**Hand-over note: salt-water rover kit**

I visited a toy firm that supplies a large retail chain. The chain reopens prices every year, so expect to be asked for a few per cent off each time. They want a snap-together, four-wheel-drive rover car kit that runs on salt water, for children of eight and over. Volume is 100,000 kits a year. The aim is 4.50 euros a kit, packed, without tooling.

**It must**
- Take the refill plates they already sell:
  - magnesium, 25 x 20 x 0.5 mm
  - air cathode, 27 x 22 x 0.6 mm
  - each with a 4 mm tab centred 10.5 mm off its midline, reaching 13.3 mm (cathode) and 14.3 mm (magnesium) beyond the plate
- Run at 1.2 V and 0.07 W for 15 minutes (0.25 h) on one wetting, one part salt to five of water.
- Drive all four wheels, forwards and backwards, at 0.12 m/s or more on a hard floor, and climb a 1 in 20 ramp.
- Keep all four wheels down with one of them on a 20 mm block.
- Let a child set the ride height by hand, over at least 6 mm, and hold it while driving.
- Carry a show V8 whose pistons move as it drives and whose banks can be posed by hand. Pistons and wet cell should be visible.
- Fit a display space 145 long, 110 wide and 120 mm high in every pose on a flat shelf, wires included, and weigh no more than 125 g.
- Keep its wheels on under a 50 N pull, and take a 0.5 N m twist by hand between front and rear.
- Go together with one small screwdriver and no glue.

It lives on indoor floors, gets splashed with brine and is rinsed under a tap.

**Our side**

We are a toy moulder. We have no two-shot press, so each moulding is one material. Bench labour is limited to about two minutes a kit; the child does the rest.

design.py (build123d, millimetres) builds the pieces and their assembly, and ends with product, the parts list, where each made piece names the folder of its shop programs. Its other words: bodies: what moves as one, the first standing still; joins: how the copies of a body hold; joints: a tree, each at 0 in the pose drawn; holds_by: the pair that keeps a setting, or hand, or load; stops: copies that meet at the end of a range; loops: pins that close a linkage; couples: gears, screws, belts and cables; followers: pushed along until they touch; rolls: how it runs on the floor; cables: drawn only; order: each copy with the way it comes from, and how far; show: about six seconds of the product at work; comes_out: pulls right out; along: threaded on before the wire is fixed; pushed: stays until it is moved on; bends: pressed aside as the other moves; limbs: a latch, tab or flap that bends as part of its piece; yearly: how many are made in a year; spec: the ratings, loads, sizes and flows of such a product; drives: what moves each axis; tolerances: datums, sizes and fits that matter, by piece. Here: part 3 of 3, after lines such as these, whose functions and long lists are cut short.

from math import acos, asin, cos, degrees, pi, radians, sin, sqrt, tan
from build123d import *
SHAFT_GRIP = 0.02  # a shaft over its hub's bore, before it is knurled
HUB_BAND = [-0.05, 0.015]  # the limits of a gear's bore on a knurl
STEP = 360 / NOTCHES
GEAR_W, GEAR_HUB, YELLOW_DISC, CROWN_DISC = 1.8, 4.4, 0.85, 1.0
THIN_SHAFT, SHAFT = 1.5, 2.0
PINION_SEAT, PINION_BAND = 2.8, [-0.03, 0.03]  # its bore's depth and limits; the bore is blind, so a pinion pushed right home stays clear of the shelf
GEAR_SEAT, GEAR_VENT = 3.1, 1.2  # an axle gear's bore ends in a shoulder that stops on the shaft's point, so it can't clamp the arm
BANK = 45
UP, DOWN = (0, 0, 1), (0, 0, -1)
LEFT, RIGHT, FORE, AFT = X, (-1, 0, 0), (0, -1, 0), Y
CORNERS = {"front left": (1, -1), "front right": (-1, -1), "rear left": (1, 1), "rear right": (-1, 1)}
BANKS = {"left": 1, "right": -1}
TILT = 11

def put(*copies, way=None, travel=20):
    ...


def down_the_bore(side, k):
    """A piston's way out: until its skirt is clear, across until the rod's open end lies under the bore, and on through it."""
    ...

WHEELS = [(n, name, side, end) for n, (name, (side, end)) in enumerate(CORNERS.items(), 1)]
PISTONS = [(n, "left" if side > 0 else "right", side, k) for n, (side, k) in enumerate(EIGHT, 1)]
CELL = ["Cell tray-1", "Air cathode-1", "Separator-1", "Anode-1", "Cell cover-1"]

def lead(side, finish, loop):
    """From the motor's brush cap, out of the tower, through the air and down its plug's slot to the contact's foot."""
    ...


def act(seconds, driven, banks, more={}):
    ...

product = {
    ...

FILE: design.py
    "followers": [
        {"joint": "rear cross shaft", "between": ["Crown gear-2", "Propeller pinion-2"], "pushed": True},
        *[{"joint": f"{name} wheel", "between": [f"Hub-{n}", f"Axle gear-{n}"], "pushed": True} for n, name, *_ in WHEELS],
        *[{"joint": f"{name} arm spring", "between": [f"{name} arm spring", f"Axle cap-{n}"], "toward": -1} for n, name, *_ in WHEELS],
        *[{"joint": f"{name} bank tongue", "between": [f"{name} bank tongue", "Nose-1"], "toward": -1} for name in BANKS],
        *[{"joint": f"{name} cell clip", "between": [f"{name} cell clip", "Cell holder-1"], "toward": -1} for name in BANKS],
    ],
    "bends": [["Contact-1", "Anode-1"], ["Contact-1", "Cell tray-1"], ["Contact-2", "Air cathode-1"], ["Contact-2", "Cell cover-1"]],
    "rolls": {"along": FORE, "wheels": [["front left wheel", "Tread-1"]], "driven_by": "front left wheel"},
    # The motor gives 0.04 mN m at 12,000 rpm and 0.12 mN m stalled; three meshes pass 73% of it at 64 to 1.
    # It drives the crank and all four wheels, with no controller; its rating stands at the propeller shaft
    "drives": [{"joint": "propeller shaft", "by": ["Motor can-1", "Motor shaft-1"], "rated": 0.0019, "peak": 0.0056, "speed": 1125}],
    # One rail: the magnesium-air cell, 1.5 V open, 1.2 V at 60 mA. It feeds the motor directly; there is no board, sensor, brake or switch.
    # Plus: air cathode, Contact-2, red lead, motor. Minus: motor, black lead, Contact-1, anode. Both leads are 30 AWG.
    # Pulling the cell out stops the car, and swapping the plugs reverses it. The cell's own resistance keeps a short circuit harmless, so there is no fuse.
    # Each lead is soldered to its contact's foot, and brine in the fabric closes the circuit between the plates; neither solder nor brine is drawn
    "cables": [
        lead(1, "black plastic", [((3, 4, 64), (0.4, 0.9, 1)), ((8, 12, 68.7), (0.7, 1, 0.35)), ((18, 23.5, 68.5), (0.8, 0.9, -0.5)), ((23, 27, 57), (-0.1, -0.1, -1)), ((19, 25, 46.4), (-0.55, -0.4, -0.9)),
                                  ((13, 19.5, 40.6), (-0.8, -0.9, -0.7))]),
        lead(-1, "red plastic", [((-2.5, 1.5, 63.6), (-0.3, 0.8, 1)), ((-6, 12, 69.6), (-0.4, 1, 0.3)), ((-11, 23.4, 70), (-0.5, 1, -0.3)), ((-17, 30, 60), (-0.2, 0, -1)), ((-17, 26, 48), (0.3, -0.5, -1)),
                                 ((-12.5, 19.5, 40.6), (0.6, -0.9, -0.8))]),
    ],
    "order": [
        {"group": "motor", "steps": [put("Motor can-1", "Motor shaft-1"), put("Motor pinion-1", way=DOWN)]},
        {"group": "crank drive", "steps": [put("Crank drive shaft-1"), put("Crank gear-1", way=FORE)]},
        {"group": "propeller", "steps": [put("Propeller shaft-1"), put("Propeller gear-1", way=FORE, travel=30), put("Propeller pinion-2", way=AFT)]},
        *[{"group": f"cross shaft {n}", "steps": [put(f"Cross shaft-{n}"), put(f"Crown gear-{n}", way=way, travel=35)]} for n, way in ((1, LEFT), (2, RIGHT))],
        put("Gearbox front-1"),
        put("Plain shaft-1", way=AFT),
        put("@crank drive", way=AFT, travel=30),
        put("@propeller", way=AFT, travel=40),
        put("Propeller pinion-1", way=FORE),
        {"put": ["Red gear-1"], "path": [[0, 14, 0], [30, 0, 0]]},
        put("@motor", way=AFT),
        put("Yellow gear-1", way=AFT),
        put("Gearbox rear-1", way=AFT, travel=35),
        put("Screw-1", way=FORE),
        put("Tower cap-1", way=UP),
        put("@cross shaft 1", way=LEFT, travel=50),
        put("Front axle bottom-1", way=DOWN),
        {"put": ["Front axle top-1"], "path": [[0, 0, 8.1], [0, -30, 0]]},
        put("@cross shaft 2", way=RIGHT, travel=50),
        put("Rear axle bottom-1", way=DOWN),
        {"put": ["Rear axle top-1"], "path": [[0, 0, 13], [0, 40, 0]]},
        *[put(f"Axle cap-{n}", way=(side, 0, 0)) for n, _, side, _ in WHEELS],
        *[{"group": f"piston {n}", "steps": [put(f"Piston pin half-{n}"), put(f"Rod-{n}", way=AFT), put(f"Piston socket half-{n}", way=AFT)]} for n, *_ in PISTONS],
        put("Top bar-1", "Side bar-1", "Side bar-2", way=FORE, travel=50),
        *[put(copy, way=FORE, travel=50) for copy in ("Rear frame right-1", "Rear frame left-1", "Crankshaft-1", "Cylinder block-1", "Cylinder block-2", "Front frame right-1", "Front frame left-1")],
        put("Nose-1", way=FORE),
        *[{"put": [f"@piston {n}"], "path": down_the_bore(side, k)} for n, _, side, k in PISTONS],
        put("Legs-1", way=UP, travel=45),
        # The contacts come on the motor's leads and have passed through the tower cap by now
        *[{"group": f"plug {n}", "steps": [put(f"Plug body-{n}"), put(f"Contact-{n}", way=FORE, travel=28), put(f"Plug cap-{n}", way=FORE)]} for n in (1, 2)],
        {"group": "holder", "steps": [put("Cell holder-1"), put("@plug 1", way=FORE, travel=25), put("@plug 2", way=FORE, travel=25)]},
        put("@holder", way=AFT, travel=40),
        *[{"group": f"wheel {n}", "steps": [put(f"Hub-{n}"), put(f"Tread-{n}", way=(-side, 0, 0), travel=30)]} for n, _, side, _ in WHEELS],
        # A shaft's first axle gear presses the crown's hub on the axle's wall, and its second is pinched against the first, so no press reaches the teeth
        *[put(copy, way=(side, 0, 0), travel=25) for push in (1, -1) for n, _, side, end in WHEELS if side * end == push for copy in (f"Wheel arm-{n}", f"Axle gear-{n}")],
        *[put(copy, way=(side, 0, 0), travel=25) for n, _, side, _ in WHEELS for copy in (f"@wheel {n}", f"Wheel pin-{n}")],
        {"group": "cell", "steps": [put(CELL[0]), *(put(copy, way=UP) for copy in CELL[1:])]},
        put("@cell", way=AFT, travel=30),
    ],
    "show": [
        act(1.2, 240, 0),
        act(0.8, 400, 0, {"waist": TILT}),
        act(0.8, 560, 0, {"waist": 0}),
        act(0.8, 560, 90 - BANK),
        act(1.2, 800, 90 - BANK),
        act(1.2, 1040, 90 - BANK, {f"{name} arm": STEP for name in CORNERS}),
    ],
    # The bores that pass the drive by their grip are held closer than the other moulded sizes
    "tolerances": {
        **{gear: {"features": [{"at": [0, 0, GEAR_W / 2], "size": HUB_BAND}]} for gear in ("Crank gear", "Propeller gear", "Propeller pinion", "Crown gear")},
        "Axle gear": {"features": [{"at": [(SHAFT - SHAFT_GRIP) / 2, 0, GEAR_SEAT / 2], "d": SHAFT - SHAFT_GRIP, "size": HUB_BAND}]},
        "Motor pinion": {"features": [{"at": [0, 0, PINION_SEAT / 2], "size": PINION_BAND}]},
    },
    "spec": {"grams": 105, "volts": 1.2, "watts": 0.07, "run_hours": 0.25, "size": [99, None, None]},
}
